Hi, we've got a customer for a benchtop liquid dispenser: a rental firm that lends lab equipment for a few weeks at a time. It travels in a van, comes back dirty and goes to people who've never seen it before. They want ten channels that fill a rack of vials row by row. Plan on 100 machines a year.

It must take their rack: 200 x 200 x 44 mm, floor 4 mm thick, 10 x 10 holes of 13 mm at a pitch of 19.5 mm, with vials 60 mm high and a load of 2 kg. Each channel gives 70 ml a minute, and a hundred vials of 4 ml should be done in two minutes. The tips go at least 10 mm into the vial and afterwards clear it by 30 mm. Whatever the liquid touches gets changed between clients, by hand. The rental desk must be able to swap a dead channel without opening the housing. Priming liquid mustn't end up on the bench, and spills mustn't reach drives or electrics.

Keep it within 500 mm wide, 800 deep and 400 high, hoses included, and under 25 kg so one person can carry it. It gets 230 V and 240 W, and has to pass IEC 61010-1. Nothing at the needles may press on a hand with more than 30 N, and no other moving part with more than 150 N. People lean on things: allow 200 N down on the middle of whatever carries the needles, and 100 N on each end of whatever holds the hoses. Moving parts must stay put in the van. We're a small instrument builder with machining, sheet metal, welding, printing and a test bench, and the usual outside suppliers for castings, mouldings, extrusions, springs, rubber, coatings, boards and catalogue parts.

# The design

## What the rack and the hands ask for

Ten rows at 19.5 mm put the last row 175.5 mm from the first. The rack and its load come to about 2.6 kg. The hard requirement is the 30 N at the needles: a small stepper on a fine screw gives several times that. Rental use adds hand-changed tubing, pumps that come out from outside, and drips everywhere.

## Moving the rack, not the hoses

| Question | Chosen | Alternative | Why it loses |
|---|---|---|---|
| What travels | the rack, into a tunnel under the cabinet | the needle row | drags ten hoses 175.5 mm over open vials |
| Pumps | ten peristaltic heads, a motor each | one motor for all heads | a dead motor stops all ten channels |
| | | syringes | barrels and valves are wetted and need cleaning |
| Tray motor | behind the tunnel | under the deck | a 42.3 mm motor in 32 mm of height |
| Lift | spring up, weight down | nut fixed to the bar | presses with 64 N running, 120 N at rest |
| Housing | 2 mm aluminium | 2 mm steel | about 1.25 m² of panels weighs 20 kg, not 7: 31 kg in all |

Steel of 1 mm would meet the mass, but its bending stiffness is 2.7 times lower (205 x 1³ against 70 x 2³).

The tray travels 240 mm. The rows stand under the needles between 40 and 216 mm; at 0 the needles stand over a waste trough. Vial tops are at 120 mm above the bench, 3 mm under the tunnel's front lip. Needle tips work from 108 to 158 mm: 12 mm into the vial, 38 mm above it.

## Pumps that come out of the wall

Four 8 mm rollers on a 10.5 mm radius run in a 16 mm track. That leaves 1.5 mm for two tube walls of 1 mm each. Two rollers always pinch, so the line doesn't siphon. The tube's bore holds π/4 x 2² x 2π x 14 = 276 mm³ a turn. Less what the rollers displace, I estimate 0.23 ml. At 300 rpm that would be only 69 ml a minute, so the pumps turn at 320 rpm: 0.23 x 320 = 74 ml.

The motor gives 0.3 N m at 300 rpm. If its torque falls as the speed rises, 0.3 x 300 / 320 = 0.28 N m are left. This covers a drag of 9.7 N at each of two rollers on a 14.5 mm radius; the real drag has to be measured. The rotor slides on the shaft's flat and pulls off by its blade, so a tube change needs no tools. Motor, 3 mm plate and head form one module, held by four M3 screws from outside. A foam gasket is meant to keep leaks out.

## A tray drive that drips miss

The deck needs three slots for the tray's supports, and liquid will fall through them. The 10 mm screw therefore lies 20 mm beside the middle slot's centre, 11 mm clear of its edge. The rails lie 19 mm clear of the outer slots' edges. The pan has drain holes and is open under the motor.

Liquid could also run down the supports to the carriages and the nut. A hundred vials of 4 ml hold 400 ml, so a 2 mm strip glued round the tray gives it a rim 12 mm high. The lowest way out is the top of the transport lock's post, at 11 mm. Up to there the 42,300 mm² round rack and trough hold 465 ml, less 40 for the rack frame and posts: 425 ml at rest. The trough's foot stands in a closed pocket 2 mm deep, and the tray's screws and posts are set in sealant. On the deck, a rubber strip 2 mm high round each slot keeps puddles off the supports and passes 1 mm under the tray. The seam between the decks crosses the screw and the rails, so it is filled with sealant.

Screw lead is 10 mm: 600 rpm gives 100 mm/s without a reducer. At 1 A the thrust would be 2π x 0.16 N m x 0.6 / 0.010 m = 60 N in motion and 102 N at rest, over three times what a hand may meet at the needles. The motor therefore gets 0.25 A, which leaves 15 N in motion and 26 N at rest. About 4 kg at 1 m/s² needs 4 N, plus friction and what it takes to spin up motor and screw. Two 688 bearings take the thrust at the motor end; a 686 floats at the front. This lead runs back, so a hand can draw the tray out after a stop.

It would also let the tray roll in the van. An M5 thumb screw at the tray's front therefore runs down through a threaded post into a hole in the front deck. In a jolt of 50 m/s² the 4 kg push with 200 N, 4 mm below the thread: 800 N mm / 6.4 mm³ = 125 MPa, about half the yield of 303. Nine turns free the tray, and a nylon patch then holds the screw up. It isn't captive, but leaves its post only after 16 more turns.

## A lift that can't push

The nut's plate only lies on a yoke, and a spring under the yoke lifts it. The bar hangs on the yoke by a 2 mm rod that can pull but not push. Needles therefore come down with the bar's own 6 N, or 8 N with 0.2 kg of tubing.

The spring (1.2 mm wire, 13.8 mm mean diameter, 28 coils) has 0.287 N/mm. Compressed from 168 to 51 mm it gives 34 N; at the top, 19 N. Bar and yoke weigh 7 N, so the upward push is 27 N at most and 12 N at the top, or 10 N with the tubing. Going down, only the bar's 6 N works against the drag of rails and tubes. That drag has to be measured; if it is higher, the bar needs more weight. The motor has to hold down at most 34 N and gives 2π x 0.045 x 0.45 / 0.002 = about 64 N. The 2 mm lead locks itself, so no brake is needed. At 15 mm/s a full stroke takes 3.3 s.

## Hands that lean

At the bottom, a hook under the bar stands on a rubber pad on the wall's lip. The 200 N acts 25 mm in front of that pad: 5 N m, taken by four M3 arm screws over a 5 mm lever, or 250 N each: 50 MPa, where A2-70 screws yield at 450. A 22 mm strip of the 2 mm lip sees 200 N x 7 mm / 14.7 mm³ = 95 MPa, half the yield of 5052-H32. If the pad yields by more than 1 mm, the yoke's finger reaches its stop and the 2 mm rod takes a share; even with all of it, the M2 thread sees only 200 N / 2.07 mm² = 97 MPa, against about 205 for 304.

The hose beam stands on two 7 mm hexagon spacers. Each takes 100 N at 51.5 mm: 5,150 N mm / 32.6 mm³ = 158 MPa, below the roughly 240 MPa yield of 303. Their screws pass through the 6 mm back plate, so the thin wall doesn't carry the moment alone. Each M4 screw sees about 5,150 N mm / 3.5 mm = 1,470 N, or 168 MPa, so it must be A2-70 too. The spacers' edges still press on the wall's 2 mm sheet and may dent it.

## Materials and processes at 100 machines

| Pieces | Material | Process | What it asks of the shape |
|---|---|---|---|
| Pan, hood, walls, shelf | 5052, 2 mm | laser, fold, powder coat | inner bend radius 2 mm, relief at corners |
| Tray, rack frame, pump plates | 5052, 3 mm | laser, drill or mill where needed | flat; 1 mm left under the trough's pocket |
| Tray rim | 5052, 2 mm | laser, bend, powder coat, glue | inner corners of 5 mm, as on the tray |
| Bed, back plate | 6061, 6 mm | laser, then mill or drill | seats or dowels line up the rails |
| Bearing blocks, yoke, bar, arms | 6061 | mill | inside corners for a 6 mm cutter |
| Pump body | PBT-GF30 | mould, 1,000 a year | draft, stiff track |
| Pump cover | PC | mould | side slides for its openings |
| Rotor, disc | acetal | mould | draft, blind pin seats |
| Posts, sleeve, anvil | 303 | turn | plain round steps |
| Nut plate, trough | acetal, PP | mill | few set-ups |

Motors, rails, screws, bearings, needles, power supply, screen and fan are bought.

## Hoses and wires

Each delivery line is one length of 4 mm silicone tube from pump to needle, which bows as the bar rises. All motors and switches stand still, so no cable chain is needed. The mains cord stays low on the left behind the tunnel, clear of the 24 V leads. The supply's terminals are covered, and the housing's panels have earth leads. The stop button drops two relays in series and the drivers' enable. Slotted switches see the tray at home and the bar up and down; pumps dose only with the bar down.

## Building and servicing

Pan, bed and rails come first, then the tray drive, decks and tray. The electrics go on the shelf. The lift is built on the loose front wall. Then come hood, rear panel, pumps and right wall. The boards are reached through the right wall, and the rear deck slides out forwards once the strips round the slots are peeled off. They and the seam's sealant are then renewed.

## Check against the brief

| Target | Verdict |
|---|---|
| 500 x 800 x 400 mm | met: about 432 x 716 x 357 with pump heads, stop button and hoses, without the mains plug |
| 25 kg | met by estimate, 18 kg; to be weighed |
| Rack, 60 mm vials | met; 3 mm over the vials, so taller ones won't pass |
| 10 mm in, 30 mm clear | met: 12 and 38 |
| 70 ml a minute | not shown: 74 at 320 rpm rests on the estimated 0.23 ml a turn, and 70 needs 0.219; the flow, and whether the motor covers the drag, have to be tested. Too little flow calls for a wider tube, too much drag for a stronger motor |
| 100 vials in 2 min | about 100 s calculated: 33 dosing, 53 between rows with 30 mm of clearance, 13 at start and end; depends on the flow |
| 30 N at the needles | 8 N down: met; 27 N up: to be tested, as a spring 10% too strong gives 30 N; sideways: to be tested, as the tray can carry a hand against the needles. With its motor at a quarter of 1 A that gives 102 / 4 = 26 N with the screw's assumed 60%, but 30 N with 70%. If a test shows more than 30 N on a hand, impact included, or the 60 / 4 = 15 N left in motion don't move a full rack, the needles need a guard that stops the tray when opened |
| 150 N elsewhere | about 30 N static at most, also where the tray carries a hand against the wall; impact to be tested |
| 200 N and 100 N leaning | 200 N met by calculation; 100 N to be tested, for dents under the spacers, which would call for steel washers there |
| Wetted parts changed by hand | met; the cover's pull is to be tested |
| Pump swapped from outside | met for pump and motor: four screws, two hoses and a plug, if the lead has 50 mm of slack; missed for a dead driver, which means opening the right wall. Each pump's driver must move onto the back of its motor and come out with it; its cooling there has to be worked out |
| Priming liquid | met: 48 ml trough for about 20 ml, but no outlet; it must be emptied |
| Spills | to be tested by pouring, on the tray, the deck, the pumps and the hood, whose clip holes lie over the lift and must be sealed: the tray holds 425 ml at rest, against 400 ml in a hundred vials, but can slop over when it moves, and what falls straight into an open slot must miss the supports; if any reaches a drive, the slots need covers that move with the tray |
| 230 V, 240 W | to be tested: about 195 W estimated from the supply, which must therefore be at least 195 / 240 = 81% efficient |
| IEC 61010-1 | to be tested |
| Still in the van | met: one thumb screw clamps the lift's rod with 420 N, and friction holds 2 x 0.15 x 420 = 126 N against 27 N of spring and 0.9 kg x 50 m/s² = 45 N; another pins the tray to the front deck. Rack and trough only rest on the tray and must be packed apart |

Two more trade-offs: needle holders are set to the rack's pitch by hand, and the motors count steps without encoders.

The model that follows doesn't have the drivers on the pumps' motors yet. That change holds up its release, and so does the test of the force on a hand at the needles.

design.py (build123d, millimetres) builds the pieces and their assembly, and ends with product, the parts list, where each made piece names the folder of its shop programs. Part 1 of 4:

FILE: design.py
"""MT2000 ten-channel liquid dispenser: ten peristaltic pumps, a lifting needle bar and a sliding rack tray."""
import math

from build123d import *


# ---------------------------------------------------------------- standard sizes
PITCH = {2: 0.4, 3: 0.5, 4: 0.7, 5: 0.8, 6: 1, 8: 1}
CLEAR = {2: 2.2, 3: 3.4, 4: 4.5, 5: 5.5}
LOOSE = 4.2  # for an M3 whose thread may stand 0.5 off, across bends or between guides
DOWEL_D, DOWEL, SHORT_DOWEL = 3, 10, 8  # ISO 2338 m6
CAP_HEAD = {2: 3.8, 3: 5.5, 4: 7, 5: 8.5}  # ISO 4762
BUTTON_HEAD = {3: (5.7, 1.65), 4: (7.6, 2.2)}  # ISO 7380
SUNK_HEAD = {3: 6.72, 4: 8.96}  # ISO 10642
CLINCH = {3: (4.2, 6.3, 1.5), 6: (8.7, 11, 4)}  # hole, body, height
MOTOR_SIDE, MOTOR_LENGTH, MOTOR_SQUARE, MOTOR_PILOT = 42.3, 48, 31, 22  # NEMA 17
SHAFT_D, SHAFT_LENGTH, SHAFT_FLAT, FLAT_LENGTH = 5, 24, 2, 15
MOTOR_THREAD, MOTOR_SOCKET = 5, 24
MOTOR_HOLES = [(a * MOTOR_SQUARE / 2, b * MOTOR_SQUARE / 2) for a in (-1, 1) for b in (-1, 1)]
MGN12H = dict(rail=(12, 8), pitch=25, block=(27, 45.4, 13), skirt=3, holes=(20, 20), thread=3.5)
MGN15C = dict(rail=(15, 10), pitch=40, block=(32, 42, 16), skirt=4, holes=(25, 20), thread=4)
RAIL_BORE = 4.5  # depth of a rail's counterbores
BLOCK_SEAL, SEAL_SCREW, GREASE_PORT = 1, (3.5, 1), 2  # on a block's ends
B688, B686 = (8, 10.6, 16, 5), (6, 8.2, 13, 5)  # bore, inner ring, outside, width
LEAD_IN, BUSH_EDGE, MILL_R = 0.4, 0.3, 3.2  # chamfers of a seat and of a bush; inside corner that a 6 mm cutter leaves
SIDES = (-1, 1)

# ---------------------------------------------------------------- enclosure
# Its panels share one origin: on the bench, under the middle of the cabinet's front face.
SHEET, THIN, PLATE = 2, 1.5, 3  # every bend has an inner radius of one thickness
EDGE = 2 * SHEET  # outer radius of a bend
HALF, FRONT, REAR, TOP = 180, -340, 370, 345
INSIDE = HALF - SHEET
HEM, PAN_Z, PAN_RIM, DECK = 12, 14, 44, 50
FLOOR, DECK_UNDER = PAN_Z + SHEET, DECK - SHEET
CORNER, SEAM, RETURN = 8, 0.3, 20
NEST_SIDE, NEST_TOP = 0.5, 0.8  # room for coats and bends: beside the rear panel, and over both end walls
NEST_X, NEST_Z = -INSIDE + NEST_SIDE, TOP - SHEET - NEST_TOP
STUD_HOLE, STUD_NECK, STUD_HEAD, STUD_SLOT = 5.4, 2.5, 4.5, 3.5  # the hood's keyhole studs, and the rear panel's open slots that slide onto them
TUNNEL_HALF, TUNNEL_REAR, SHELF = 158, 297, 127
JAMB, JAMB_X, JAMB_Z, LIP = 166, 172, 110, 10  # the lip ends at the jambs
FOOT_D, FOOT_X = 24, 150
FEET = [(s * FOOT_X, y) for y in (-312, 340) for s in SIDES]
SLOT_W, SLOT_X, SLOT_ENDS, MIDDLE_SLOT_ENDS = 8, 104, (-248, 215), (-122, 245)
SLOT_EDGE, SLOT_EDGE_GAP = 2, 0.5  # a rubber strip round each slot, width and height, and its distance from the slot
RIM_X, MID_X = 168, 50
FRONT_DECK_HOLES = [(s * RIM_X, -328 + 102 * i) for i in range(4) for s in SIDES] + [(s * MID_X, y) for y in (-328, -200, -20) for s in SIDES]
REAR_DECK_HOLES = [(s * MID_X, 70 + 90 * i) for i in range(3) for s in SIDES] + [(s * 150, y) for y in (10, 190) for s in SIDES]
SHELF_HOLES = [(s * RIM_X, 25 + 125 * i) for i in range(3) for s in SIDES]
HOOD_HOLES = [(-RIM_X, 60 + 125 * i) for i in range(3)]
FRONT_FIXINGS = [(13, z) for z in (141, 243, 310)]  # y, z of the screws on the right
WALL_STUDS, WALL_STUD, DRIVER_WAY = [(13, z) for z in (167, 322)], 10, 9  # flush in the hood: they bolt the front wall's left flange to it
HOOD_SHIFT, TIP_RELIEF = 9, 5  # the hood's last move, which puts those studs through the flange; notches for the tips of the foremost pumps' screws
REAR_FIXINGS = [(REAR - 13, z) for z in (70, 243, 310)]  # y, z of studs on the left and screws on the right
RIM_Z = 27
PAN_FIXINGS = [(y, RIM_Z) for y in (45, 185, 325)]
HOOD_FIXINGS = [(y, TOP - 11) for y in (110, 260)]
REAR_SCREWS = [(x, RIM_Z) for x in (-130, 0, 130)]
WEEP_D, WEEP_HOLES = 6, [(x, y) for x in (-SLOT_X, 0, SLOT_X) for y in (-180, 0, 170)]  # let out what is spilt through the slots
CLIP_HOLE, CLIP_NOTCH, CLIP_Y, CLIP_Z = 3.5, 6, 12, 7
CLIP_XS = [30 * (i - 4.5) for i in range(10)]

# ---------------------------------------------------------------- pumps
# A pump's own axes: x toward the front, y up, z out of the wall from the face of its plate.
CHANNELS = 10
PUMP_PITCH, PUMP_ROWS = 70, (302, 192)
PUMPS = [(REAR / 2 + PUMP_PITCH * (i - 2), z) for i in range(5) for z in PUMP_ROWS]
GASKET, GASKET_GAP, GASKET_NOTCH = 1.5, 1, 2.6  # foam, squeezed by a third when the plate bears on its standoffs
SPIGOT_D, SPIGOT_BORE = 25.5, MOTOR_PILOT + 0.15
SPIGOT_HOLE = SPIGOT_D + 0.5
MOTOR_FACE = -PLATE
PUMP_X = -HALF - GASKET_GAP - PLATE
PUMP_PLATE, PUMP_PLATE_R, PUMP_PLATE_DROP = (60, 72), 1.5, 4.5
PUMP_FIXINGS = [(26 * a, 30.5 * b - PUMP_PLATE_DROP) for a in SIDES for b in SIDES]
MOTOR_WAY, MOTOR_WAY_R, MOTOR_WAY_DROP = (44, 50), 3, 3  # a pump's motor and its socket pass through the wall
HEAD_W, HEAD_UP, HEAD_DOWN, HEAD_R, HEAD_DEPTH, HEAD_WALL = 46, 26, 27, 16, 38, 2
PANEL, PANEL_RISE = (35, 44), 4
DRAFT, FINE_DRAFT, BLEND = 1, 0.6, 0.6
BODY_FLOOR, BODY_WALL, BODY_PLAY, HUB_HOLE = 3, 2.4, 0.25, 12
TRACK_R, TRACK_WALL, TRACK_TOP, TRACK_TAIL, TUBE_D, TUBE_BORE, TUBE_Z = 16, 2.7, 28, 11, 4, 2, 18
MOUTH, MOUTH_ANGLE = 4, 22  # the track's lead-in, which squeezes the tube as it goes in with the rotor
PINCH = 1.5  # 1.6 with the play of roller and rotor: the tube's two walls are squeezed by a fifth
CLIP_BORE, CLIP_MOUTH = TUBE_D - 0.2, 2.8
PORT_X = TRACK_R - TUBE_D / 2
PORT_D, PORT_NECK, PORT_END, PORT_COLLAR, PORT_BARB = 4.6, 3.6, -43, 2, 6
PORT_WALL = -HEAD_DOWN + HEAD_WALL + BODY_PLAY
TUBE_END = PORT_WALL + BODY_WALL + PORT_COLLAR
BARB, BARB_W, BARB_BACK = 0.75, 10, 0.75  # the back slopes at 45 degrees, so that the cover pulls off with about 30 N
ROLLER_D, ROLLER_PLAY, PIN_D, PIN_LENGTH, PIN_SEAT = 8, 0.2, 3, 14, 2.7
ROLLER_CIRCLE = TRACK_R - PINCH - ROLLER_D / 2
DISC_D, DISC, DISC_GAP, HUB_D, HUB_Z = 30, 3.5, 9, 10, 7  # both discs run 1 from the track, so the pinched tube can't pass them
BLADE, BLADE_PLAY = (8.4, 2.8), 0.2
SHAFT_PLAY, PIN_GRIP, END_PLAY = 0.1, 0.06, 0.5  # the pins stretch the acetal by 2%
ROTOR_Z = TUBE_Z - DISC_GAP / 2
ROLLER, ROLLER_BORE = DISC_GAP - 2 * ROLLER_PLAY, PIN_D + 0.1
PINS = [(ROLLER_CIRCLE * math.cos(math.radians(a)), ROLLER_CIRCLE * math.sin(math.radians(a))) for a in range(45, 360, 90)]

# ---------------------------------------------------------------- tray and its drive
TRAY_TRAVEL, OVERRUN, TRAY_LEAD = 240, 3, 10
TRAY_Y, TRAY_Z, TRAY_SIZE = -185, 53, (304, 290)
TRAY_TOP = TRAY_Z + PLATE
POST_D, POST_H = 6, 9
POSTS = [(116 * a, 111 * b) for a in (-1, 0, 1) for b in (-1, 0, 1) if a or b]
FRAME_SIZE, FRAME_RECESS, FRAME_WAIST = (256, 242), 4, (200, 164)
FRAME_PLAY, FRAME_LEAD, FRAME_R = 0.6, 2, 0.5
RACK, RACK_H, RACK_FLOOR, RACK_PITCH, RACK_HOLE = 200, 44, 4, 19.5, 13
TROUGH_ENDS, TROUGH_W, TROUGH_WALL, TROUGH_INSET = (-97, 131), 26, 2, 6  # its spigot lies that far inside its outline
TROUGH_Y, TROUGH_H = (TRAY_SIZE[1] - TROUGH_W) / 2 - 1, POST_H + PLATE  # 1 from the tray's rim, level with it and with the frame
TROUGH_POCKET, TROUGH_SPIGOT = 2, 1.8  # the pocket is closed, so that no spill runs through the tray
TRAY_LOCK, TRAY_LOCK_HOLE, TRAY_LOCK_LENGTH, LOCK_POST = (0, -133), 6, 20, (7.2, 14)  # for the van: place on the tray, hole in the deck, screw, and its post's diameter and length
SCREW_X = -20  # the drive lies under closed deck, beside the middle slot, so that what is spilt through the slot misses it
BED, SEAT = 6, 1
BED_TOP = FLOOR + BED
SEAT_Z = BED_TOP - SEAT
BED_HALF, BED_ENDS, TONGUE_HALF = 87, (-225, 100), 37
BED_WINDOWS, BED_NOTCH = [((-63, 63), (-207, -150)), ((-63, 63), (-85, 82)), ((-32, 6), (112, 205))], 8  # the notches clear the deck's standoffs
BED_SCREWS = [(middle + s * x, y) for middle, x, y in ((0, 55, -216), (0, 55, 91), (SCREW_X, 27, 215)) for s in SIDES]
TRAY_RAIL_X, TRAY_RAIL_Y, TRAY_RAIL = 75, -215, 300
TRAY_RAIL_HOLES = [MGN12H["pitch"] * (i + 0.5) for i in range(12)]
RUNNER_Z, RUNNER_LENGTH, RUNNER_FOOT, FIN = SEAT_Z + MGN12H["block"][2], 110, 5, 6
RUNNER_HOLES, RUNNER_THREAD = (-50, -40, 40, 50), 8
SCREW_Z, SCREW_D, TAIL_D = 37.5, 10, 6
NUT_Y, NUT_BRACKET, NUT_FIN_HOLES, FIN_THREAD = -97, (48, 30, 18), (-8, 8), 7
NUT_D, NUT_FLANGE, NUT_HOLE_X, NUT_THREAD = 14, (30, 19, 4), 11, 7
NUT_FACE = NUT_Y + NUT_BRACKET[1] / 2
TRAY_FLAG_HOLES, FLAG_THREAD = [(18, -6), (18, 6)], 6
BLOCK_BASE, BLOCK_FOOT, BLOCK_TOWER, BLOCK_TOP, BLOCK_HOLE_X = 58, 11.5, 32, 47, 23
FLOATING_Y, FLOATING = -142, 10  # front face and thickness
FIXED_Y, FIXED = 230, 14
BLOCK_DOWELS, DOWEL_SEAT, DOWEL_SLIP = [(SCREW_X, FLOATING_Y + FLOATING / 2), (SCREW_X, FIXED_Y + FIXED / 2)], 5.5, DOWEL_D + 0.02
FLOATING_BEARING_Y = FLOATING_Y + (FLOATING - B686[3]) / 2
BEARING_PROUD = 0.3  # the 688 pair stands out of its seat, so that the retainer clamps the outer rings and never lands on the block
FIXED_SEAT = 2 * B688[3] - BEARING_PROUD
RETAINER_Y, RETAINER_HOLE_X, RING_RELIEF = FIXED_Y + FIXED + BEARING_PROUD, 12, 14
SLEEVE_D, SLEEVE_BORE, SLEEVE, LOCK_NUT = 10.6, 8.1, 4, 6.5
THREAD_END = RETAINER_Y + SLEEVE + LOCK_NUT + 1
COUPLING_Y, COUPLING_D, COUPLING, SET_SCREW_IN = 272, 19, 25, 5
KEY_D, KEY_HOLES = 8, [(SCREW_X, COUPLING_Y + y) for y in (SET_SCREW_IN, COUPLING - SET_SCREW_IN)]  # a key reaches the coupling's set screws from below
TRAY_MOTOR_Y, MOTOR_PLATE, MOTOR_EAR_X = 310, 8, 30  # the heads of the motor's screws stay 2 behind the shelf
MOTOR_PLATE_W = 44
MOTOR_WELL = (47, TRAY_MOTOR_Y - MOTOR_PLATE - 1, TRAY_MOTOR_Y + MOTOR_LENGTH + 1)  # width, from, to: the pan is open under the motor, so that no liquid stands there
STOP_POST_D, STOP_POST_BORE, STOP_POST, STOP_RUBBER_D = 8, 4.2, 15, 12
TRAY_STOPS = [(SCREW_X - 22, y) for y in (NUT_Y - NUT_BRACKET[1] / 2 - OVERRUN - STOP_RUBBER_D / 2, NUT_FACE + TRAY_TRAVEL + OVERRUN + STOP_RUBBER_D / 2)]
SWITCH_HOLES, SWITCH_EAR, SWITCH_H, SWITCH_GAP = [(3.5, -9.5), (3.5, 9.5)], 3, 13.4, 6
TRAY_SWITCH = (44, NUT_Y - 9)
TRAY_SWITCH_HOLES = [(TRAY_SWITCH[0] + x, TRAY_SWITCH[1] + y) for x, y in SWITCH_HOLES]
LEAD_X, LEAD_Z, LEAD_CLIP_YS = 44, FLOOR + 3, (-55, 55, 130, 280)

# ---------------------------------------------------------------- lift, needle bar and front fittings
LIFT_TRAVEL, LIFT_UNDERRUN, LIFT_LEAD = 50, 1, 2
LIFT_RAIL_X, LIFT_RAIL_Z, LIFT_RAIL = 100, 127, 150
LIFT_RAIL_HOLES = [13 + MGN15C["pitch"] * i for i in range(4)]
LIFT_BLOCK_Z, BLOCK_FACE = 148, -MGN15C["block"][2]
ARM_Z = LIFT_BLOCK_Z - MGN15C["holes"][1] / 2  # the arms hang on the blocks' lower holes
ARM_H, ARM_PAD = 10, 9
BAR_Z = ARM_Z + ARM_H / 2
BAR_LENGTH, BAR_W, BAR_H, BAR_BEVEL, BAR_SLOT, BAR_SLOT_Y, BAR_BORE = 356, 36, 8, 4.5, 340, -41, (6, 3.2)
BAR_FRONT = BLOCK_FACE - BAR_W
ARM_BAR_HOLES = [(s * 5, BLOCK_FACE - ARM_PAD / 2) for s in SIDES]
HOOK_W, HOOK_ENDS, HOOK_Z, HOOK_HOLES = 40, (-30, -1), 129, [(s * 14, BLOCK_FACE - ARM_PAD / 2) for s in SIDES]
BAR_HOLES = [(s * LIFT_RAIL_X + x, y) for s in SIDES for x, y in ARM_BAR_HOLES] + HOOK_HOLES
LIFT_PAD, LIFT_PAD_AT = (8, 4), (8, -6)  # on the lip; the hook lands on it as the bar reaches the bottom
NEEDLE_Y, NEEDLE_D, NEEDLE_TIP, NEEDLE_TOP, NEEDLE_COLLAR = -57, 4.5, 108, 154, (6, 1.5)
NEEDLE_XS = [RACK_PITCH * (i - 4.5) for i in range(CHANNELS)]  # the holders are set by hand to the rack's pitch
HOLDER_W, HOLDER_H, HOLDER_ENDS, HOLDER_LIP, HOLDER_SCREW_Z = 9, 9, (-64, -34), 2, -3.5
UPRIGHT_W, UPRIGHT_D, UPRIGHT_Z, UPRIGHT_H, UPRIGHT_SLOPE = 24, 15, 190, 146, (7, 14)
UPRIGHT_HOLES = [209 + 43 * i for i in range(3)]
LOCK_X, LOCK_Z, LOCK_LENGTH = -7, 232, 20
HOOK_TOE = UPRIGHT_Z - LIFT_TRAVEL - OVERRUN  # the toe stops under the upright
ROD_D, ROD_Y, ROD_HEAD, ROD_LENGTH, ROD_THREAD = 2, -4, (4, 1.5), 124, 10  # the bar hangs on it, in line with the lock
GROOVE_W, GROOVE_DEPTH, GROOVE_TOP = 6, 8.5, 313  # in the upright's back
UPRIGHT_THREADS = [(0, z - UPRIGHT_Z) for z in UPRIGHT_HOLES] + [(LOCK_X, LOCK_Z - UPRIGHT_Z)]
BEAM_LENGTH, BEAM_Z, BEAM_FACE, BEAM_SLOPE, BEAM_ANGLE, BEAM_EAR = 312, 264, 22, 18, 60, 8
BEAM_SPACER, BEAM_HOLE_X, BEAM_HOLE_Z, BEAM_SPARE_X = 50, 148, 275, 50
BEAM_Y = -BEAM_SPACER - THIN
BEAM_XS = [25 * (i - 4.5) for i in range(CHANNELS)]
GUIDE, GUIDE_X, GUIDE_SLOT = (10, 11, 10), BEAM_XS[2], (TUBE_D - 0.4, 5)
BACK_PLATE = 6
BACK_Y = SHEET + BACK_PLATE
BACK_LEG, BACK_TOWER, BACK_BAR, BACK_WINDOW = 15, (42, 172, 320), 204, (32, 42)  # half widths; the tower's from and to; the bar's lower edge
RAIL_DOWELS = [(s * LIFT_RAIL_X + (MGN15C["rail"][0] + DOWEL_D) / 2, LIFT_RAIL_Z + z) for s in SIDES for z in (23, 123)]  # the rails lie against them
ANVIL_HEAD, ANVIL_SHANK = (5, SHEET - ROD_Y - ROD_D / 2 - 0.2), (DOWEL_D + 0.03, 5)  # diameter, length; the head ends 0.2 behind the rod
YOKE_Z, YOKE_H, YOKE_Y, YOKE_W, YOKE_BOSS = 242, 10, BACK_Y + MGN12H["block"][2], 9, 14
FINGER, FINGER_TIP, ROD_HOLE = 5, -7.5, ROD_D + 0.5
YOKE_TOP, BAR_FLAG_H, BAR_FLAG_BORE = YOKE_Z + YOKE_H / 2, 6, ROD_D + 0.1
FINGER_WAY = (YOKE_TOP - YOKE_H - LIFT_UNDERRUN, YOKE_TOP + BAR_FLAG_H + LIFT_TRAVEL + OVERRUN + 1)  # its lower end stops the yoke
ROD_TOP = YOKE_TOP + BAR_FLAG_H + ROD_HEAD[1]
YOKE_RAIL_X, YOKE_RAIL_Z, YOKE_RAIL = 24, 205, 110
YOKE_RAIL_HOLES = [YOKE_RAIL / 2 + MGN12H["pitch"] * (i - 1.5) for i in range(4)]
YOKE_DOWELS = [(YOKE_RAIL_X + (MGN12H["rail"][0] + DOWEL_D) / 2, YOKE_RAIL_Z + z) for z in (5, YOKE_RAIL - 5)]
YOKE_HOLE_XS = [YOKE_RAIL_X + s * MGN12H["holes"][0] / 2 for s in SIDES]
LIFT_X, LIFT_Y, LIFT_SCREW, LIFT_SCREW_WAY = -10, 40, 150, 10
LIFT_NUT_D, LIFT_NUT_SEAT, LIFT_NUT_CIRCLE, LIFT_NUT_FLANGE = 10.2, 10.8, 16, 3.5  # the nut finds the screw's axis before its screws are tightened
LIFT_NUT_HOLES = [(LIFT_NUT_CIRCLE / 2 * math.cos(math.radians(a)), LIFT_NUT_CIRCLE / 2 * math.sin(math.radians(a))) for a in range(45, 360, 90)]
LIFT_MOTOR_Z, LIFT_PLATE_HOLE_X, LIFT_PLATE_THREAD = 178, 10, 11.5
LIFT_PLATE_SCREWS = [(LIFT_X + s * LIFT_PLATE_HOLE_X, LIFT_MOTOR_Z + MOTOR_PLATE / 2) for s in SIDES]
# The spring lifts the yoke and the nut only holds it down, so the motor's force never reaches the bar.
# It gives 34 N at the bottom and 19 N at the top: a finger under the upright meets about 19 N, and 27 N push the bar right down.
SPRING_WIRE, SPRING_D, SPRING_COILS, SPRING_FREE = 1.2, 15, 28, 168
SPRING_X, SPRING_Z = LIFT_X - 32, LIFT_MOTOR_Z + MOTOR_PLATE
SPRING_FITTED = YOKE_TOP - YOKE_H - SPRING_Z
NUT_PLATE, SPINDLE_D, SPINDLE_SEAT, SPINDLE_THREAD = 8, 10, 3, 15  # the spindle guides the spring and keeps the nut from turning
SPINDLE_FIT, SPINDLE_SLIDE, SPINDLE_WAY = SPINDLE_D + 0.1, SPINDLE_D + 0.5, SPINDLE_D + 1  # its holes in the motor's plate, the nut's plate and the yoke
SPINDLE_TOP, STOP_WASHER = YOKE_TOP + NUT_PLATE + LIFT_TRAVEL + OVERRUN, (5.3, 15, 1.2)  # ISO 7093 M5, which stops the nut's plate
SPINDLE = SPINDLE_TOP - SPRING_Z + SPINDLE_SEAT
VANE, VANE_Y, VANE_END = 2, BACK_Y + SWITCH_H / 2, -24
LIFT_SWITCHES = [(VANE_END - 6, z) for z in (YOKE_TOP + BAR_FLAG_H + LIFT_TRAVEL, YOKE_TOP + 1.5)]  # the bar is up; it is within 1.5 of the bottom
LIFT_SWITCH_HOLES = [(a - x, b + y) for a, b in LIFT_SWITCHES for x, y in SWITCH_HOLES]

# ---------------------------------------------------------------- electrics
SUPPLY, SUPPLY_AT, SUPPLY_EAR, TERMINALS = (115, 215, 30), (-56, 172), (50, 10, 2), (111, 14, 20)
SUPPLY_HOLES = [(18 * a, (SUPPLY[1] + SUPPLY_EAR[1]) / 2 * b) for a in SIDES for b in SIDES]
SUPPLY_SCREWS = [(SUPPLY_AT[0] + x, SUPPLY_AT[1] + y) for x, y in SUPPLY_HOLES]
BOARD, BOARD_T, BOARD_R, BOARD_X, BOARD_STANDOFF = (145, 68), 1.6, 2, 80, 10
BOARD_HOLES = [(68 * a, 29.5 * b) for a in SIDES for b in SIDES]
CONTROLLER_Y, DRIVER_YS = 108, (182, 256)
BOARD_Z = SHELF - SHEET + BOARD_STANDOFF
BOARD_POSTS = [(BOARD_X + x, y + b) for y in (CONTROLLER_Y, *DRIVER_YS) for x, b in BOARD_HOLES]
DRIVER_PLUGS = {**{f"motor {i + 1}": (22 * (i - 2.5), 27) for i in range(6)}, "power": (-48, -26), "signals": (20, -26)}
CONTROLLER_PLUGS = {"supply": (-58, 27), "power 1": (-15, 27), "power 2": (-18, 14), "signals 1": (9, 26), "signals 2": (45, 26),
                    "stop": (-22, -28), "fan": (-9, -28), "tray home": (8, -28), "lift home": (26, -28), "screen": (48, -28), "bar down": (59, -9)}
INLET_AT, INLET_BODY, INLET_HOLE_X = (-96, 95), (28, 48, 40), 20
EARTH_STUDS = {"inlet": (-50, REAR, 105), "bond": (90, REAR, 120), "shelf": (-50, TUNNEL_REAR - SHEET, 95), "pan": (120, 325, PAN_Z), "wall": (HALF, 325, 90),
               "hood": (INSIDE, 325, TOP - 11), "front": (INSIDE, 12, 277)}
TOOTHED, LUG, LUG_LENGTH = (8, 0.5), 0.8, 15  # DIN 6798 A 4.3: outside, thickness
FAN_AT, FAN, FAN_DEPTH, FAN_SQUARE = (80, 240), 80, 25, 71.5
FAN_HOLES = [(a * FAN_SQUARE / 2, b * FAN_SQUARE / 2) for a in SIDES for b in SIDES]
VENT_W, VENT_PITCH = 4, 7
SCREEN_AT, SCREEN_BEZEL, SCREEN_BODY, SCREEN_GLASS = (225, 250), (200, 140, 8), (170, 110, 26), (154, 86, 1)
SCREEN_HOLES = [(93 * a, 63 * b) for a in SIDES for b in SIDES]
STOP_AT, STOP_HOLE, STOP_DEPTH = (70, 285), 22.3, 42
INTAKE_AT = (70, 190)

# ---------------------------------------------------------------- features
ABOVE, BELOW = (Align.CENTER, Align.CENTER, Align.MIN), (Align.CENTER, Align.CENTER, Align.MAX)
UP, DOWN, LEFT, RIGHT, FORE, AFT = (0, 0, 1), (0, 0, -1), (-1, 0, 0), (1, 0, 0), (0, -1, 0), (0, 1, 0)


def at(x, y, z, way=UP, across=None):
    """A place whose z points the given way."""
    return Location(Plane((x, y, z), x_dir=across or (FORE if way[0] else RIGHT), z_dir=way))


def block(xs, ys, zs, mode=Mode.ADD):
    with Locations((min(xs), min(ys), min(zs))):
        Box(abs(xs[1] - xs[0]), abs(ys[1] - ys[0]), abs(zs[1] - zs[0]), align=Align.MIN, mode=mode)


def round_bar(d, z0, z1, mode=Mode.ADD):
    with Locations((0, 0, min(z0, z1))):
        Cylinder(d / 2, abs(z1 - z0), align=ABOVE, mode=mode)


def holes(places, d, depth):
    """Holes sunk against the z of each place."""
    with Locations(*places):
        Cylinder(d / 2, depth, align=BELOW, mode=Mode.SUBTRACT)


def tapped(places, size, depth):
    """Blind threads, drilled three pitches deeper."""
    holes(places, size, depth)
    holes(places, round(size - PITCH[size], 1), depth + 3 * PITCH[size])


def chamfered(places, d, mouth):
    with Locations(*places):
        Cone(d / 2, mouth / 2, (mouth - d) / 2, align=BELOW, mode=Mode.SUBTRACT)


def countersunk(places, size, depth):
    holes(places, CLEAR[size], depth)
    chamfered(places, CLEAR[size], SUNK_HEAD[size])


def open_slots(places, wide):
    """Slots through a flange, each round at its place and running out along that place's x."""
    with BuildSketch(*[Plane(place) for place in places]) as slots:
        with Locations((RETURN / 2, 0)):
            SlotCenterToCenter(RETURN, wide)
    extrude(slots.sketch, amount=-SHEET, mode=Mode.SUBTRACT)


def flange(start, end, out, up, leg, angle=90, t=SHEET):
    """Folds a leg from the edge start-end of the face that becomes the bend's outside; out points past that edge, up is the side it folds to."""
    with BuildSketch(Plane(start, x_dir=out, z_dir=Vector(out).cross(Vector(up)))) as section:
        with BuildLine():
            outer, inner = CenterArc((0, 2 * t), 2 * t, -90, angle), CenterArc((0, 2 * t), t, -90, angle)
            Polyline(outer @ 1, outer @ 1 + (outer % 1) * leg, inner @ 1 + (outer % 1) * leg, inner @ 1)
            Line(outer @ 0, inner @ 0)
        make_face()
    way = Vector(end) - Vector(start)
    extrude(section.sketch, amount=way.length, dir=way.normalized())


def turned(*profile):
    """Revolves a half section of (radius, z) about z."""
    with BuildSketch(Plane.XZ) as section:
        Polygon(*profile, align=None)
    revolve(section.sketch, Axis.Z)


def hexagon(flats, z0, z1, mode=Mode.ADD):
    with BuildSketch(Plane.XY.offset(z0)) as section:
        RegularPolygon(flats / 2, 6, major_radius=False)
    extrude(section.sketch, amount=z1 - z0, mode=mode)


# ---------------------------------------------------------------- enclosure
def make_pan():
    x, front, rear, notch = INSIDE - EDGE, FRONT + SHEET + EDGE, REAR - SHEET - EDGE, SHEET
    leg = PAN_RIM - PAN_Z - EDGE
    with BuildPart() as pan:
        block((-x, x), (front + notch, rear - notch), (PAN_Z, FLOOR))
        block((-x + notch, x - notch), (front, rear), (PAN_Z, FLOOR))
        for s in SIDES:
            flange((s * x, front + notch, PAN_Z), (s * x, rear - notch, PAN_Z), (s, 0, 0), UP, leg)
        for y, out in ((front, FORE), (rear, AFT)):
            flange((-x + notch, y, PAN_Z), (x - notch, y, PAN_Z), out, UP, leg)
        holes([at(*p, FLOOR) for p in FRONT_DECK_HOLES + REAR_DECK_HOLES + SHELF_HOLES + HOOD_HOLES], CLINCH[3][0], SHEET)
        holes([at(*p, FLOOR) for p in FEET], CLINCH[6][0], SHEET)
        holes([at(*p, FLOOR) for p in BED_SCREWS], CLEAR[4], SHEET)
        holes([at(*p, FLOOR) for p in WEEP_HOLES], WEEP_D, SHEET)
        holes([at(*p, FLOOR) for p in KEY_HOLES], KEY_D, SHEET)
        with BuildSketch(Plane.XY.offset(PAN_Z)):
            with Locations((SCREW_X, sum(MOTOR_WELL[1:]) / 2)):
                RectangleRounded(MOTOR_WELL[0], MOTOR_WELL[2] - MOTOR_WELL[1], 2)
        extrude(amount=SHEET, mode=Mode.SUBTRACT)
        holes([at(*EARTH_STUDS["pan"], DOWN)], 4, SHEET)
        holes([at(INSIDE, y, z, RIGHT) for y, z in PAN_FIXINGS] + [at(x, REAR - SHEET, z, AFT) for x, z in REAR_SCREWS], CLINCH[3][0], SHEET)
    return pan.part


def make_skirt():
    with BuildPart() as skirt:
        with BuildSketch(Plane.XY.offset(HEM)):
            RectangleRounded(2 * HALF, -2 * FRONT, CORNER)
            RectangleRounded(2 * INSIDE, -2 * (FRONT + SHEET), CORNER - SHEET, mode=Mode.SUBTRACT)
        extrude(amount=DECK - HEM)
        split(bisect_by=Plane.XZ.offset(SEAM))
    return skirt.part


def deck(half, ends, corner, screws):
    """A deck plate with the slots for the two runners and the nut bracket."""
    with BuildPart() as plate:
        with BuildSketch(Plane.XY.offset(DECK_UNDER)) as plan:
            with Locations((0, sum(ends) / 2)):
                Rectangle(2 * half, ends[1] - ends[0])
            fillet(plan.vertices().group_by(Axis.Y)[0], corner)
            for x, (y0, y1) in ((-SLOT_X, SLOT_ENDS), (0, MIDDLE_SLOT_ENDS), (SLOT_X, SLOT_ENDS)):
                with Locations((x, (y0 + y1) / 2)):
                    SlotOverall(y1 - y0, SLOT_W, rotation=90, mode=Mode.SUBTRACT)
            with Locations(*screws):
                Circle(CLEAR[3] / 2, mode=Mode.SUBTRACT)
        extrude(amount=SHEET)
    return plate.part


def make_front_deck():
    with BuildPart() as plate:
        add(deck(INSIDE - SEAM, (FRONT + SHEET + SEAM, -SEAM), CORNER - SHEET, FRONT_DECK_HOLES))
        holes([at(TRAY_LOCK[0], TRAY_Y + TRAY_LOCK[1], DECK)], TRAY_LOCK_HOLE, SHEET)
    return plate.part


def make_rear_deck():  # lies between the tunnel's sides, so that it slides out to the front with the cabinet left standing
    return deck(TUNNEL_HALF - SHEET - 0.7, (0, TUNNEL_REAR), 1, REAR_DECK_HOLES)


def make_shelf():
    """Roof, sides and back of the tray's tunnel; it carries the electrics."""
    x, front, rear, knee = TUNNEL_HALF - SHEET, SHEET + EDGE, TUNNEL_REAR - EDGE, DECK_UNDER + EDGE
    ledge = INSIDE - 0.5 - TUNNEL_HALF - EDGE
    with BuildPart() as shelf:
        block((-x, x), (front, rear), (SHELF - SHEET, SHELF))
        flange((-x + EDGE, rear, SHELF), (x - EDGE, rear, SHELF), AFT, DOWN, SHELF - EDGE - DECK - 0.5)
        for s in SIDES:
            flange((s * x, front, SHELF), (s * x, rear, SHELF), (s, 0, 0), DOWN, SHELF - EDGE - knee)
            flange((s * TUNNEL_HALF, front, knee), (s * TUNNEL_HALF, rear, knee), DOWN, (s, 0, 0), ledge)
            flange((s * TUNNEL_HALF, front, knee + EDGE), (s * TUNNEL_HALF, front, SHELF - 2 * EDGE), FORE, (s, 0, 0), ledge)
        holes([at(*p, DECK) for p in SHELF_HOLES], LOOSE, SHEET)
        holes([at(s * JAMB_X, SHEET, JAMB_Z, FORE) for s in SIDES] + [at(*p, SHELF) for p in BOARD_POSTS + SUPPLY_SCREWS], CLINCH[3][0], SHEET)
        holes([at(*EARTH_STUDS["shelf"], FORE)], 4, SHEET)
    return shelf.part


def end_wall(face, inward, left, bottom, flanges_from, fixings):
    """A panel that nests in the hood, with flanges at the top and on both sides; the right one has nuts for the right wall."""
    sides, top, relief = (left + EDGE, INSIDE - EDGE), NEST_Z - EDGE, 0.5
    way, depth, crown = (0, inward, 0), (face, face + inward * SHEET), (sides[0] + relief, sides[1] - relief)
    block(sides, depth, (bottom, top - relief))
    block(crown, depth, (bottom, top))
    flange((crown[0], face, top), (crown[1], face, top), UP, way, RETURN - EDGE)
    for s, x in zip(SIDES, sides):
        flange((x, face, flanges_from), (x, face, top - relief), (s, 0, 0), way, RETURN - EDGE)
        block((x - s, x), depth, (flanges_from - SHEET, flanges_from), Mode.SUBTRACT)
    holes([at(INSIDE, y, z, RIGHT) for y, z in fixings], CLINCH[3][0], SHEET)


def make_front_wall():
    flanges_from, way = SHELF + 3 * SHEET, (LOCK_Z - GROOVE_W / 2, FINGER_WAY[1] + 1)
    with BuildPart() as wall:
        end_wall(0, 1, -INSIDE, SHELF, flanges_from, FRONT_FIXINGS)
        holes([at(-INSIDE, y, z, LEFT) for y, z in WALL_STUDS], LOOSE, SHEET)
        holes([at(INSIDE, y, z, RIGHT) for y, z in WALL_STUDS], DRIVER_WAY, SHEET)  # a nut driver reaches across to them
        open_slots([at(-INSIDE, y + a, z + b, LEFT, AFT) for y, z in PUMPS for a, b in PUMP_FIXINGS if y + a < RETURN], TIP_RELIEF)
        flange((-JAMB + SHEET, SHEET, SHELF), (JAMB - SHEET, SHEET, SHELF), DOWN, FORE, LIP - SHEET)
        for s in SIDES:
            block((s * JAMB, s * INSIDE), (0, SHEET), (DECK_UNDER, flanges_from - SHEET))
            block((s * (JAMB - SHEET), s * JAMB), (0, SHEET), (SHELF, SHELF + 1), Mode.SUBTRACT)
        with BuildSketch(Plane.XZ):
            with Locations((LOCK_X, sum(way) / 2)):
                RectangleRounded(GROOVE_W, way[1] - way[0], 1)  # for the yoke's finger, the bar's flag and the lock's anvil; the upright covers it
        extrude(amount=-SHEET, mode=Mode.SUBTRACT)
        holes([at(s * LIFT_RAIL_X, 0, LIFT_RAIL_Z + z, FORE) for s in SIDES for z in LIFT_RAIL_HOLES], CLEAR[3], SHEET)
        holes([at(0, 0, z, FORE) for z in UPRIGHT_HOLES] + [at(x, 0, z, FORE) for x, z in RAIL_DOWELS], CLEAR[3], SHEET)
        holes([at(s * JAMB_X, 0, JAMB_Z, FORE) for s in SIDES], LOOSE, SHEET)
        holes([at(s * BEAM_HOLE_X, 0, BEAM_HOLE_Z, FORE) for s in SIDES], CLEAR[4], SHEET)
        holes([at(*EARTH_STUDS["front"], RIGHT)], 4, SHEET)
        with BuildSketch(Plane.XY.offset(NEST_Z)):  # the top clips stay in the hood when it slides off
            with Locations(*[(x - HOOD_SHIFT / 2, CLIP_Y - CLIP_NOTCH / 2) for x in CLIP_XS]):
                RectangleRounded(CLIP_NOTCH + HOOD_SHIFT, RETURN, 2, align=(Align.CENTER, Align.MIN))
        extrude(amount=-SHEET, mode=Mode.SUBTRACT)
    return wall.part


def make_rear_panel():
    flanges_from = PAN_RIM + EDGE
    with BuildPart() as panel:
        end_wall(REAR, -1, NEST_X, FLOOR, flanges_from, REAR_FIXINGS)
        open_slots([at(NEST_X, y + 1, z, LEFT, FORE) for y, z in REAR_FIXINGS], STUD_SLOT)
        with BuildSketch(*[Plane(at(NEST_X, REAR - RETURN, z, LEFT, FORE)) for _, z in REAR_FIXINGS]) as mouths:
            Rectangle(STUD_HEAD, STUD_HEAD, rotation=45)
        extrude(mouths.sketch, amount=-SHEET, mode=Mode.SUBTRACT)
        block((NEST_X, INSIDE), (REAR - SHEET, REAR), (FLOOR, flanges_from - SHEET))
        with BuildSketch(Plane.XZ.offset(-REAR)):
            with Locations(INLET_AT):
                RectangleRounded(INLET_BODY[0] + 0.6, INLET_BODY[1] + 0.6, 1)
            for i in range(-4, 5):
                with Locations((FAN_AT[0], FAN_AT[1] + i * VENT_PITCH)):
                    SlotOverall(2 * round(math.sqrt((FAN / 2 - 3) ** 2 - (i * VENT_PITCH) ** 2)), VENT_W)
        extrude(amount=SHEET, mode=Mode.SUBTRACT)
        holes([at(x, REAR, z, AFT) for x, z in REAR_SCREWS], LOOSE, SHEET)
        holes([at(INLET_AT[0] + s * INLET_HOLE_X, REAR, INLET_AT[1], AFT) for s in SIDES], CLINCH[3][0], SHEET)
        holes([at(FAN_AT[0] + x, REAR, FAN_AT[1] + z, AFT) for x, z in FAN_HOLES], CLEAR[4], SHEET)
        holes([at(*EARTH_STUDS[name], AFT) for name in ("inlet", "bond")], 4, SHEET)
    return panel.part


def make_hood():
    """Pump wall and top in one sheet. It slides on from behind and then to the right, its lower flange under the pan and its front studs through the front wall's flange."""
    right, tab, toe = INSIDE - EDGE, RETURN + SHEET, -FOOT_X - FOOT_D / 2 - 1
    with BuildPart() as hood:
        block((-HALF + EDGE, INSIDE), (0, REAR), (TOP - SHEET, TOP))
        block((right, INSIDE), (tab, REAR - tab), (TOP - SHEET, TOP), Mode.SUBTRACT)
        for y in (tab, REAR - tab - SHEET):
            block((right - 1, right), (y, y + SHEET), (TOP - SHEET, TOP), Mode.SUBTRACT)
        flange((right, tab + SHEET, TOP), (right, REAR - tab - SHEET, TOP), RIGHT, DOWN, RETURN - EDGE - SHEET)
        flange((-HALF + EDGE, 0, TOP), (-HALF + EDGE, REAR, TOP), LEFT, DOWN, TOP - HEM - 2 * EDGE)
        flange((-HALF, 0, HEM + EDGE), (-HALF, REAR, HEM + EDGE), DOWN, RIGHT, toe + HALF - EDGE)
        with BuildSketch(Plane.YZ.offset(-HALF)):
            with Locations(*[(y, z - MOTOR_WAY_DROP) for y, z in PUMPS]):
                RectangleRounded(*MOTOR_WAY, MOTOR_WAY_R)
        extrude(amount=SHEET, mode=Mode.SUBTRACT)
        holes([at(-HALF, y + a, z + b, LEFT) for y, z in PUMPS for a, b in PUMP_FIXINGS], CLINCH[3][0], SHEET)
        holes([at(-HALF, y, z, LEFT) for y, z in REAR_FIXINGS], STUD_HOLE, SHEET)
        holes([at(-HALF, y, z, LEFT) for y, z in WALL_STUDS], 3, SHEET)
        holes([at(*p, HEM, DOWN) for p in HOOD_HOLES], LOOSE, SHEET)
        holes([at(*EARTH_STUDS["hood"], RIGHT)], 4, SHEET)
        holes([at(INSIDE, y, z, RIGHT) for y, z in HOOD_FIXINGS], CLINCH[3][0], SHEET)
        holes([at(x, CLIP_Y, TOP) for x in CLIP_XS], CLIP_HOLE, SHEET)
    return hood.part


def make_right_wall():
    with BuildPart() as wall:
        with BuildSketch(Plane.YZ.offset(INSIDE)):
            with Locations((REAR / 2, (HEM + TOP) / 2)):
                RectangleRounded(REAR, TOP - HEM, 1)
            with Locations(SCREEN_AT):
                RectangleRounded(SCREEN_BODY[0] + 1, SCREEN_BODY[1] + 1, 1, mode=Mode.SUBTRACT)
                with Locations(*SCREEN_HOLES):
                    Circle(CLEAR[3] / 2, mode=Mode.SUBTRACT)
            with Locations(STOP_AT):
                Circle(STOP_HOLE / 2, mode=Mode.SUBTRACT)
            with Locations(INTAKE_AT):
                with GridLocations(0, VENT_PITCH, 1, 11):
                    SlotOverall(70, VENT_W, mode=Mode.SUBTRACT)
            with Locations(*FRONT_FIXINGS, *REAR_FIXINGS, *PAN_FIXINGS, *HOOD_FIXINGS):
                Circle(LOOSE / 2, mode=Mode.SUBTRACT)
        extrude(amount=SHEET)
        holes([at(*EARTH_STUDS["wall"], RIGHT)], 4, SHEET)
    return wall.part


# ---------------------------------------------------------------- pump head
def make_pump_plate():  # carries motor and head as one module, which comes out of the wall by the four screws at its corners
    with BuildPart() as plate:
        with BuildSketch():
            with Locations((0, -PUMP_PLATE_DROP)):
                RectangleRounded(*PUMP_PLATE, PUMP_PLATE_R)
            Circle(SPIGOT_HOLE / 2, mode=Mode.SUBTRACT)
            with Locations(*MOTOR_HOLES, *PUMP_FIXINGS):
                Circle(CLEAR[3] / 2, mode=Mode.SUBTRACT)
        extrude(amount=PLATE)
    return plate.part


def gasket_outline():
    """Corners (x, y, radius) of the plate's outline, notched round the four standoffs."""
    wide, high = PUMP_PLATE[0] / 2, PUMP_PLATE[1] / 2
    x, y = PUMP_FIXINGS[-1][0] - GASKET_NOTCH, PUMP_FIXINGS[-1][1] + PUMP_PLATE_DROP - GASKET_NOTCH
    quarter = [(wide, y, PUMP_PLATE_R), (x, y, GASKET_NOTCH), (x, high, PUMP_PLATE_R)]
    return [(a * u, b * v - PUMP_PLATE_DROP, r) for a, b in ((1, 1), (-1, 1), (-1, -1), (1, -1)) for u, v, r in quarter[::a * b]]


def make_pump_gasket():
    with BuildPart() as gasket:
        with BuildSketch() as plan:
            Polygon(*[corner[:2] for corner in gasket_outline()], align=None)
            for x, y, r in gasket_outline():
                fillet(plan.vertices().sort_by_distance((x, y, 0))[0], r)
            with Locations((0, -MOTOR_WAY_DROP)):
                RectangleRounded(*MOTOR_WAY, MOTOR_WAY_R, mode=Mode.SUBTRACT)
        extrude(amount=GASKET)
    return gasket.part


def head_outline(inset):
    """The head seen from outside: round shoulders and a flat bottom."""
    with BuildSketch() as outline:
        with Locations((0, (HEAD_UP - HEAD_DOWN) / 2)):
            Rectangle(HEAD_W - 2 * inset, HEAD_UP + HEAD_DOWN - 2 * inset)
        lower, upper = outline.vertices().group_by(Axis.Y)
        fillet(upper, HEAD_R - inset)
        fillet(lower, 4 - inset)
    return outline.sketch


def cover_form(inset):
    """The cover's outside or, inset by its wall, the room in it."""
    with BuildPart() as form:
        extrude(head_outline(inset), amount=HEAD_DEPTH - inset, taper=DRAFT)
        with BuildSketch(Plane.XY.offset(HEAD_DEPTH - inset)):  # the raised panel
            with Locations((0, -2)):
                RectangleRounded(PANEL[0] - 2 * inset, PANEL[1] - 2 * inset, 3.5 - inset)
        extrude(amount=PANEL_RISE, taper=3 * DRAFT)
        fillet(form.edges().filter_by_position(Axis.Z, HEAD_DEPTH - inset - 0.1, 2 * HEAD_DEPTH).filter_by(lambda e: e.bounding_box().size.Z < 0.1), BLEND)
    return form.part


def cover_openings(ports):
    """A window for one of the body's barbs and, in the bottom, the slots for the connectors."""
    with BuildSketch(Plane.XZ) as openings:
        with Locations((0, BODY_FLOOR - BARB_BACK + 0.1)):
            Rectangle(BARB_W + 0.6, 4, align=(Align.CENTER, Align.MIN))
        if ports:
            with GridLocations(2 * PORT_X, 0, 2, 1):
                SlotCenterToCenter(2 * TUBE_Z, PORT_D + 0.2, rotation=90)
    return openings.sketch


def make_pump_cover():
    with BuildPart() as cover:
        add(cover_form(0))
        add(cover_form(HEAD_WALL), mode=Mode.SUBTRACT)
        for ports, way in ((False, AFT), (True, FORE)):
            extrude(cover_openings(ports), amount=HEAD_W, dir=way, mode=Mode.SUBTRACT)
    return cover.part


def make_pump_body():
    top, width, slot = HEAD_UP - HEAD_WALL - BODY_PLAY, HEAD_W - 4 * HEAD_WALL, PORT_NECK / 2 + 0.1
    root = TRACK_R - (TUBE_Z - BODY_FLOOR) * math.tan(math.radians(FINE_DRAFT))
    with BuildPart() as body:
        extrude(head_outline(HEAD_WALL + BODY_PLAY), amount=BODY_FLOOR)
        with BuildSketch(Plane.XY.offset(BODY_FLOOR)):  # the track
            for r, mode in ((root + TRACK_WALL, Mode.ADD), (root, Mode.SUBTRACT)):
                with Locations((0, -TRACK_R)):
                    SlotCenterToCenter(2 * TRACK_R, 2 * r, rotation=90, mode=mode)
            split(bisect_by=Plane.XZ.offset(TRACK_TAIL), keep=Keep.BOTTOM)
        extrude(amount=TRACK_TOP - BODY_FLOOR, taper=FINE_DRAFT)
        fillet(max(body.faces().filter_by_position(Axis.Z, BODY_FLOOR, BODY_FLOOR), key=lambda f: f.area).inner_wires().edges(), BLEND)
        with BuildSketch(Plane.XY.offset(TRACK_TOP - MOUTH)):  # its lead-in
            with Locations((0, -TRACK_R)):
                SlotCenterToCenter(2 * TRACK_R, 2 * TRACK_R, rotation=90)
        extrude(amount=MOUTH + 1, taper=-MOUTH_ANGLE, mode=Mode.SUBTRACT)
        with BuildSketch(Plane.XY.offset(BODY_FLOOR)):  # the wall that holds the connectors
            with Locations((0, PORT_WALL + BODY_WALL / 2)):
                Rectangle(width, BODY_WALL)
        extrude(amount=TUBE_Z + 1 - BODY_FLOOR, taper=DRAFT)
        with BuildSketch(Plane.XY.offset(BODY_FLOOR)):  # the post of the upper barb
            with Locations((0, top - BODY_WALL / 2)):
                Rectangle(BARB_W + 2, BODY_WALL)
        extrude(amount=4, taper=DRAFT)
        with BuildSketch(Plane.YZ):
            for y, s in ((top, 1), (PORT_WALL, -1)):
                Polygon(*[(y + s * a, BODY_FLOOR + b) for a, b in ((-0.5, -BARB_BACK), (0, -BARB_BACK), (BARB, 0), (BARB, 0.5), (-0.5, 2.9))][::s], align=None)
        extrude(amount=BARB_W / 2, both=True)
        with BuildSketch():  # the spigot centres the track on the motor's pilot
            Circle(SPIGOT_D / 2)
            Circle(SPIGOT_BORE / 2 - 0.04, mode=Mode.SUBTRACT)
        extrude(amount=-MOTOR_FACE - 0.3, dir=DOWN, taper=FINE_DRAFT)
        chamfered([at(0, 0, MOTOR_FACE + 0.3, DOWN)], MOTOR_PILOT, MOTOR_PILOT + 2 * LEAD_IN)
        for s in SIDES:
            block((s * PORT_X - slot, s * PORT_X + slot), (PORT_WALL, PORT_WALL + BODY_WALL), (TUBE_Z - PORT_NECK / 2, TRACK_TOP), Mode.SUBTRACT)
        holes([at(0, 0, BODY_FLOOR)], HUB_HOLE, BODY_FLOOR)
        holes([at(*p, BODY_FLOOR) for p in MOTOR_HOLES], CLEAR[3], BODY_FLOOR)
    return body.part


def shaft_seat():  # slides on the NEMA 17 shaft, and is driven by its flat
    with BuildSketch() as seat:
        Circle((SHAFT_D + SHAFT_PLAY) / 2)
        split(bisect_by=Plane.YZ.offset(SHAFT_FLAT + SHAFT_PLAY / 2), keep=Keep.BOTTOM)
    return seat.sketch


def pin_seats(way):  # blind, so that no pin can wander
    holes([at(*p, 0, way) for p in PINS], PIN_D - PIN_GRIP, PIN_SEAT)
    chamfered([at(*p, 0, way) for p in PINS], PIN_D - PIN_GRIP, PIN_D + 2 * BUSH_EDGE)


def make_rotor():  # z = 0 is the face that the rollers run against
    """Built up on the bench. For a tube change it is pulled off the shaft by its blade, and pushed back, turning, with the new tube laid round it."""
    foot, shaft_end = HUB_Z - ROTOR_Z, MOTOR_FACE + SHAFT_LENGTH - ROTOR_Z
    with BuildPart() as rotor:
        for d, height in ((DISC_D, -DISC), (HUB_D, DISC_GAP), (HUB_D, foot)):
            with BuildSketch():
                Circle(d / 2)
            extrude(amount=abs(height), dir=UP if height > 0 else DOWN, taper=DRAFT)
        fillet(rotor.edges().filter_by(GeomType.CIRCLE).filter_by(lambda e: e.radius <= HUB_D / 2 and -DISC - 0.1 < e.center().Z < 0.1), BLEND)
        with BuildSketch(Plane.XY.offset(DISC_GAP)):  # the blade ends under the cover, which so keeps the rotor on
            RectangleRounded(*BLADE, 1)
        extrude(amount=HEAD_DEPTH + PANEL_RISE - HEAD_WALL - END_PLAY - ROTOR_Z - DISC_GAP, taper=DRAFT)
        extrude(shaft_seat(), amount=shaft_end, mode=Mode.SUBTRACT)  # the shaft's end bottoms
        extrude(shaft_seat(), amount=-foot, dir=DOWN, taper=-FINE_DRAFT, mode=Mode.SUBTRACT)
        chamfered([at(0, 0, foot, DOWN)], 2 * SHAFT_FLAT, SHAFT_D + 2 * LEAD_IN)
        pin_seats(UP)
    return rotor.part


def make_rotor_disc():  # slides down the rotor's blade, which centres it and clocks it to the pins
    with BuildPart() as disc:
        with BuildSketch():
            Circle(DISC_D / 2)
        extrude(amount=DISC, taper=DRAFT)
        with BuildSketch():
            RectangleRounded(BLADE[0] + BLADE_PLAY, BLADE[1] + BLADE_PLAY, 1)
        extrude(amount=DISC, taper=DRAFT, mode=Mode.SUBTRACT)
        pin_seats(DOWN)
    return disc.part


def bush(d, bore, length):
    with BuildPart() as piece:
        round_bar(d, 0, length)
        chamfer(piece.edges().filter_by(GeomType.CIRCLE), BUSH_EDGE)
        round_bar(bore, 0, length, Mode.SUBTRACT)
    return piece.part


def make_roller():
    return bush(ROLLER_D, ROLLER_BORE, ROLLER)


def make_pump_tube():
    with BuildPart() as tube:
        with BuildLine():
            Line((-PORT_X, TUBE_END), (-PORT_X, 0))
            CenterArc((0, 0), PORT_X, 180, -180)
            Line((PORT_X, 0), (PORT_X, TUBE_END))
        with BuildSketch(Plane((-PORT_X, TUBE_END), z_dir=AFT)):
            Circle(TUBE_D / 2)
            Circle(TUBE_BORE / 2, mode=Mode.SUBTRACT)
        sweep()
    return tube.part

def make_connector():
    """z = 0 is the collar that the pump tube butts on; the outer tube goes on the lower barb."""
    neck, end = -PORT_COLLAR - BODY_WALL, PORT_END - TUBE_END
    barb = [(0.8, PORT_BARB), (1, PORT_BARB), (1.25, 3.5), (1.05, 3.5), (1.05, 0)]
    with BuildPart() as connector:
        turned(*barb, (3, 0), (3, -PORT_COLLAR), (PORT_NECK / 2, -PORT_COLLAR), (PORT_NECK / 2, neck),
               (PORT_D / 2, neck), (PORT_D / 2, end), *[(r, end - z) for r, z in reversed(barb)])
    return connector.part


# ---------------------------------------------------------------- tray and its drive
def make_bed():
    with BuildPart() as bed:
        with BuildSketch(Plane.XY.offset(FLOOR)) as plan:
            with Locations((0, BED_ENDS[0])):
                Rectangle(2 * BED_HALF, BED_ENDS[1] - BED_ENDS[0], align=(Align.CENTER, Align.MIN))
            with Locations((SCREW_X, BED_ENDS[0])):
                Rectangle(2 * TONGUE_HALF, TRAY_MOTOR_Y - BED_ENDS[0], align=(Align.CENTER, Align.MIN))
            with Locations((SCREW_X, TRAY_MOTOR_Y)):
                Rectangle(MOTOR_PLATE_W + 1, 4 * MOTOR_PLATE, mode=Mode.SUBTRACT)
            fillet(plan.vertices(), 2)
            for (x0, x1), (y0, y1) in BED_WINDOWS:
                with Locations((x0, y0)):
                    RectangleRounded(x1 - x0, y1 - y0, 5, align=Align.MIN, mode=Mode.SUBTRACT)
            with Locations(*[(x - BED_NOTCH, y) for x, y in REAR_DECK_HOLES if x == -MID_X and y > BED_ENDS[1]]):
                SlotCenterToCenter(2 * BED_NOTCH, BED_NOTCH, mode=Mode.SUBTRACT)
        extrude(amount=BED)
        for xs, ys in bed_seats():
            block(xs, ys, (SEAT_Z, BED_TOP), Mode.SUBTRACT)
        holes([at(s * TRAY_RAIL_X, TRAY_RAIL_Y + y, BED_TOP) for s in SIDES for y in TRAY_RAIL_HOLES], 3, BED)
        holes([at(*p, BED_TOP) for p in TRAY_SWITCH_HOLES], 3, BED)
        holes([at(*p, BED_TOP) for p in BED_SCREWS + TRAY_STOPS + block_screws() + motor_plate_screws()], 4, BED)
        holes([at(*p, BED_TOP) for p in BLOCK_DOWELS], DOWEL_D, BED)  # H7: with the seats they set the screw parallel to the rails
        holes([at(*p, BED_TOP) for p in KEY_HOLES], KEY_D, BED)
    return bed.part


def bed_seats():
    """Shallow seats that locate the MGN12 rails, the bearing blocks and the motor plate."""
    rail, across, tongue = MGN12H["rail"][0] / 2 + 0.05, (-BED_HALF, BED_HALF), (SCREW_X - TONGUE_HALF, SCREW_X + TONGUE_HALF)
    return [*[((s * TRAY_RAIL_X - rail, s * TRAY_RAIL_X + rail), BED_ENDS) for s in SIDES],
            (across, (FLOATING_Y - 0.05, FLOATING_Y + FLOATING + 0.05)),
            (tongue, (FIXED_Y - 0.05, FIXED_Y + FIXED + 0.05)),
            (tongue, (TRAY_MOTOR_Y - MOTOR_PLATE, TRAY_MOTOR_Y + 2))]


def block_screws():
    return [(SCREW_X + s * BLOCK_HOLE_X, y) for y in (FLOATING_Y + FLOATING / 2, FIXED_Y + FIXED / 2) for s in SIDES]


def motor_plate_screws():
    return [(SCREW_X + s * MOTOR_EAR_X, TRAY_MOTOR_Y - MOTOR_PLATE / 2) for s in SIDES]


def pedestal(base, tower, top, thickness, hole_x, chin=None):
    """A block on two feet, about the screw's axis; y is up and z = 0 its rear face."""
    seat = SEAT_Z - SCREW_Z
    with BuildSketch() as outline:
        with Locations((0, seat)):
            Rectangle(base, BLOCK_FOOT, align=(Align.CENTER, Align.MIN))
            Rectangle(tower, top - seat, align=(Align.CENTER, Align.MIN))
        if chin:
            Rectangle(*chin)
        fillet(outline.vertices().filter_by(lambda v: seat - 1 < v.Y < top - 1 and abs(v.X) < base / 2 - 1), MILL_R)
    extrude(outline.sketch, amount=thickness)
    holes([at(s * hole_x, seat + BLOCK_FOOT, thickness / 2, AFT) for s in SIDES], CLEAR[4], BLOCK_FOOT)


def dowel_seat(thickness):
    """The reamed hole in a bearing block's sole, which slips over the bed's dowel."""
    place = [at(0, SEAT_Z - SCREW_Z, thickness / 2, FORE)]
    holes(place, DOWEL_SLIP, DOWEL_SEAT)
    holes(place, DOWEL_D - 0.2, DOWEL_SEAT + 0.5)
    chamfered(place, DOWEL_SLIP, DOWEL_SLIP + 2 * LEAD_IN)


def make_fixed_block():
    with BuildPart() as housing:
        pedestal(BLOCK_BASE, BLOCK_TOWER, BLOCK_TOP - SCREW_Z, FIXED, BLOCK_HOLE_X)
        dowel_seat(FIXED)
        round_bar(RING_RELIEF, 0, FIXED, Mode.SUBTRACT)
        round_bar(B688[2], 0, FIXED_SEAT, Mode.SUBTRACT)  # H7 for two 688 bearings
        chamfered([at(0, 0, 0, DOWN)], B688[2], B688[2] + 2 * LEAD_IN)
        holes([at(s * RETAINER_HOLE_X, 0, 0, DOWN) for s in SIDES], 3, FIXED)
    return housing.part


def make_floating_block():
    with BuildPart() as housing:
        pedestal(BLOCK_BASE, BLOCK_TOWER, BLOCK_TOP - SCREW_Z, FLOATING, BLOCK_HOLE_X)
        dowel_seat(FLOATING)
        round_bar(B686[2], 0, FLOATING, Mode.SUBTRACT)  # H7 for a 686 bearing
        chamfered([at(0, 0, 0, DOWN)], B686[2], B686[2] + 2 * LEAD_IN)
    return housing.part


def make_retainer():  # its two screws are drawn up evenly to 0.3 N m, with medium threadlocker
    with BuildPart() as retainer:
        with BuildSketch():
            RectangleRounded(BLOCK_TOWER, 2 * (BLOCK_TOP - SCREW_Z), 2)
            Circle(RING_RELIEF / 2, mode=Mode.SUBTRACT)
            with GridLocations(2 * RETAINER_HOLE_X, 0, 2, 1):
                Circle(CLEAR[3] / 2, mode=Mode.SUBTRACT)
        extrude(amount=PLATE)
    return retainer.part


def make_sleeve():  # bears on the 688's inner ring only
    return bush(SLEEVE_D, SLEEVE_BORE, SLEEVE)


def make_stop_post():
    return bush(STOP_POST_D, STOP_POST_BORE, STOP_POST)


def motor_face(z):
    """The NEMA 17 pattern, with the motor on the face at z = 0."""
    holes([at(0, 0, z)], MOTOR_PILOT + 0.1, z)
    chamfered([at(0, 0, 0, DOWN)], MOTOR_PILOT + 0.1, MOTOR_PILOT + 0.1 + 2 * LEAD_IN)
    holes([at(*p, z) for p in MOTOR_HOLES], CLEAR[3], z)
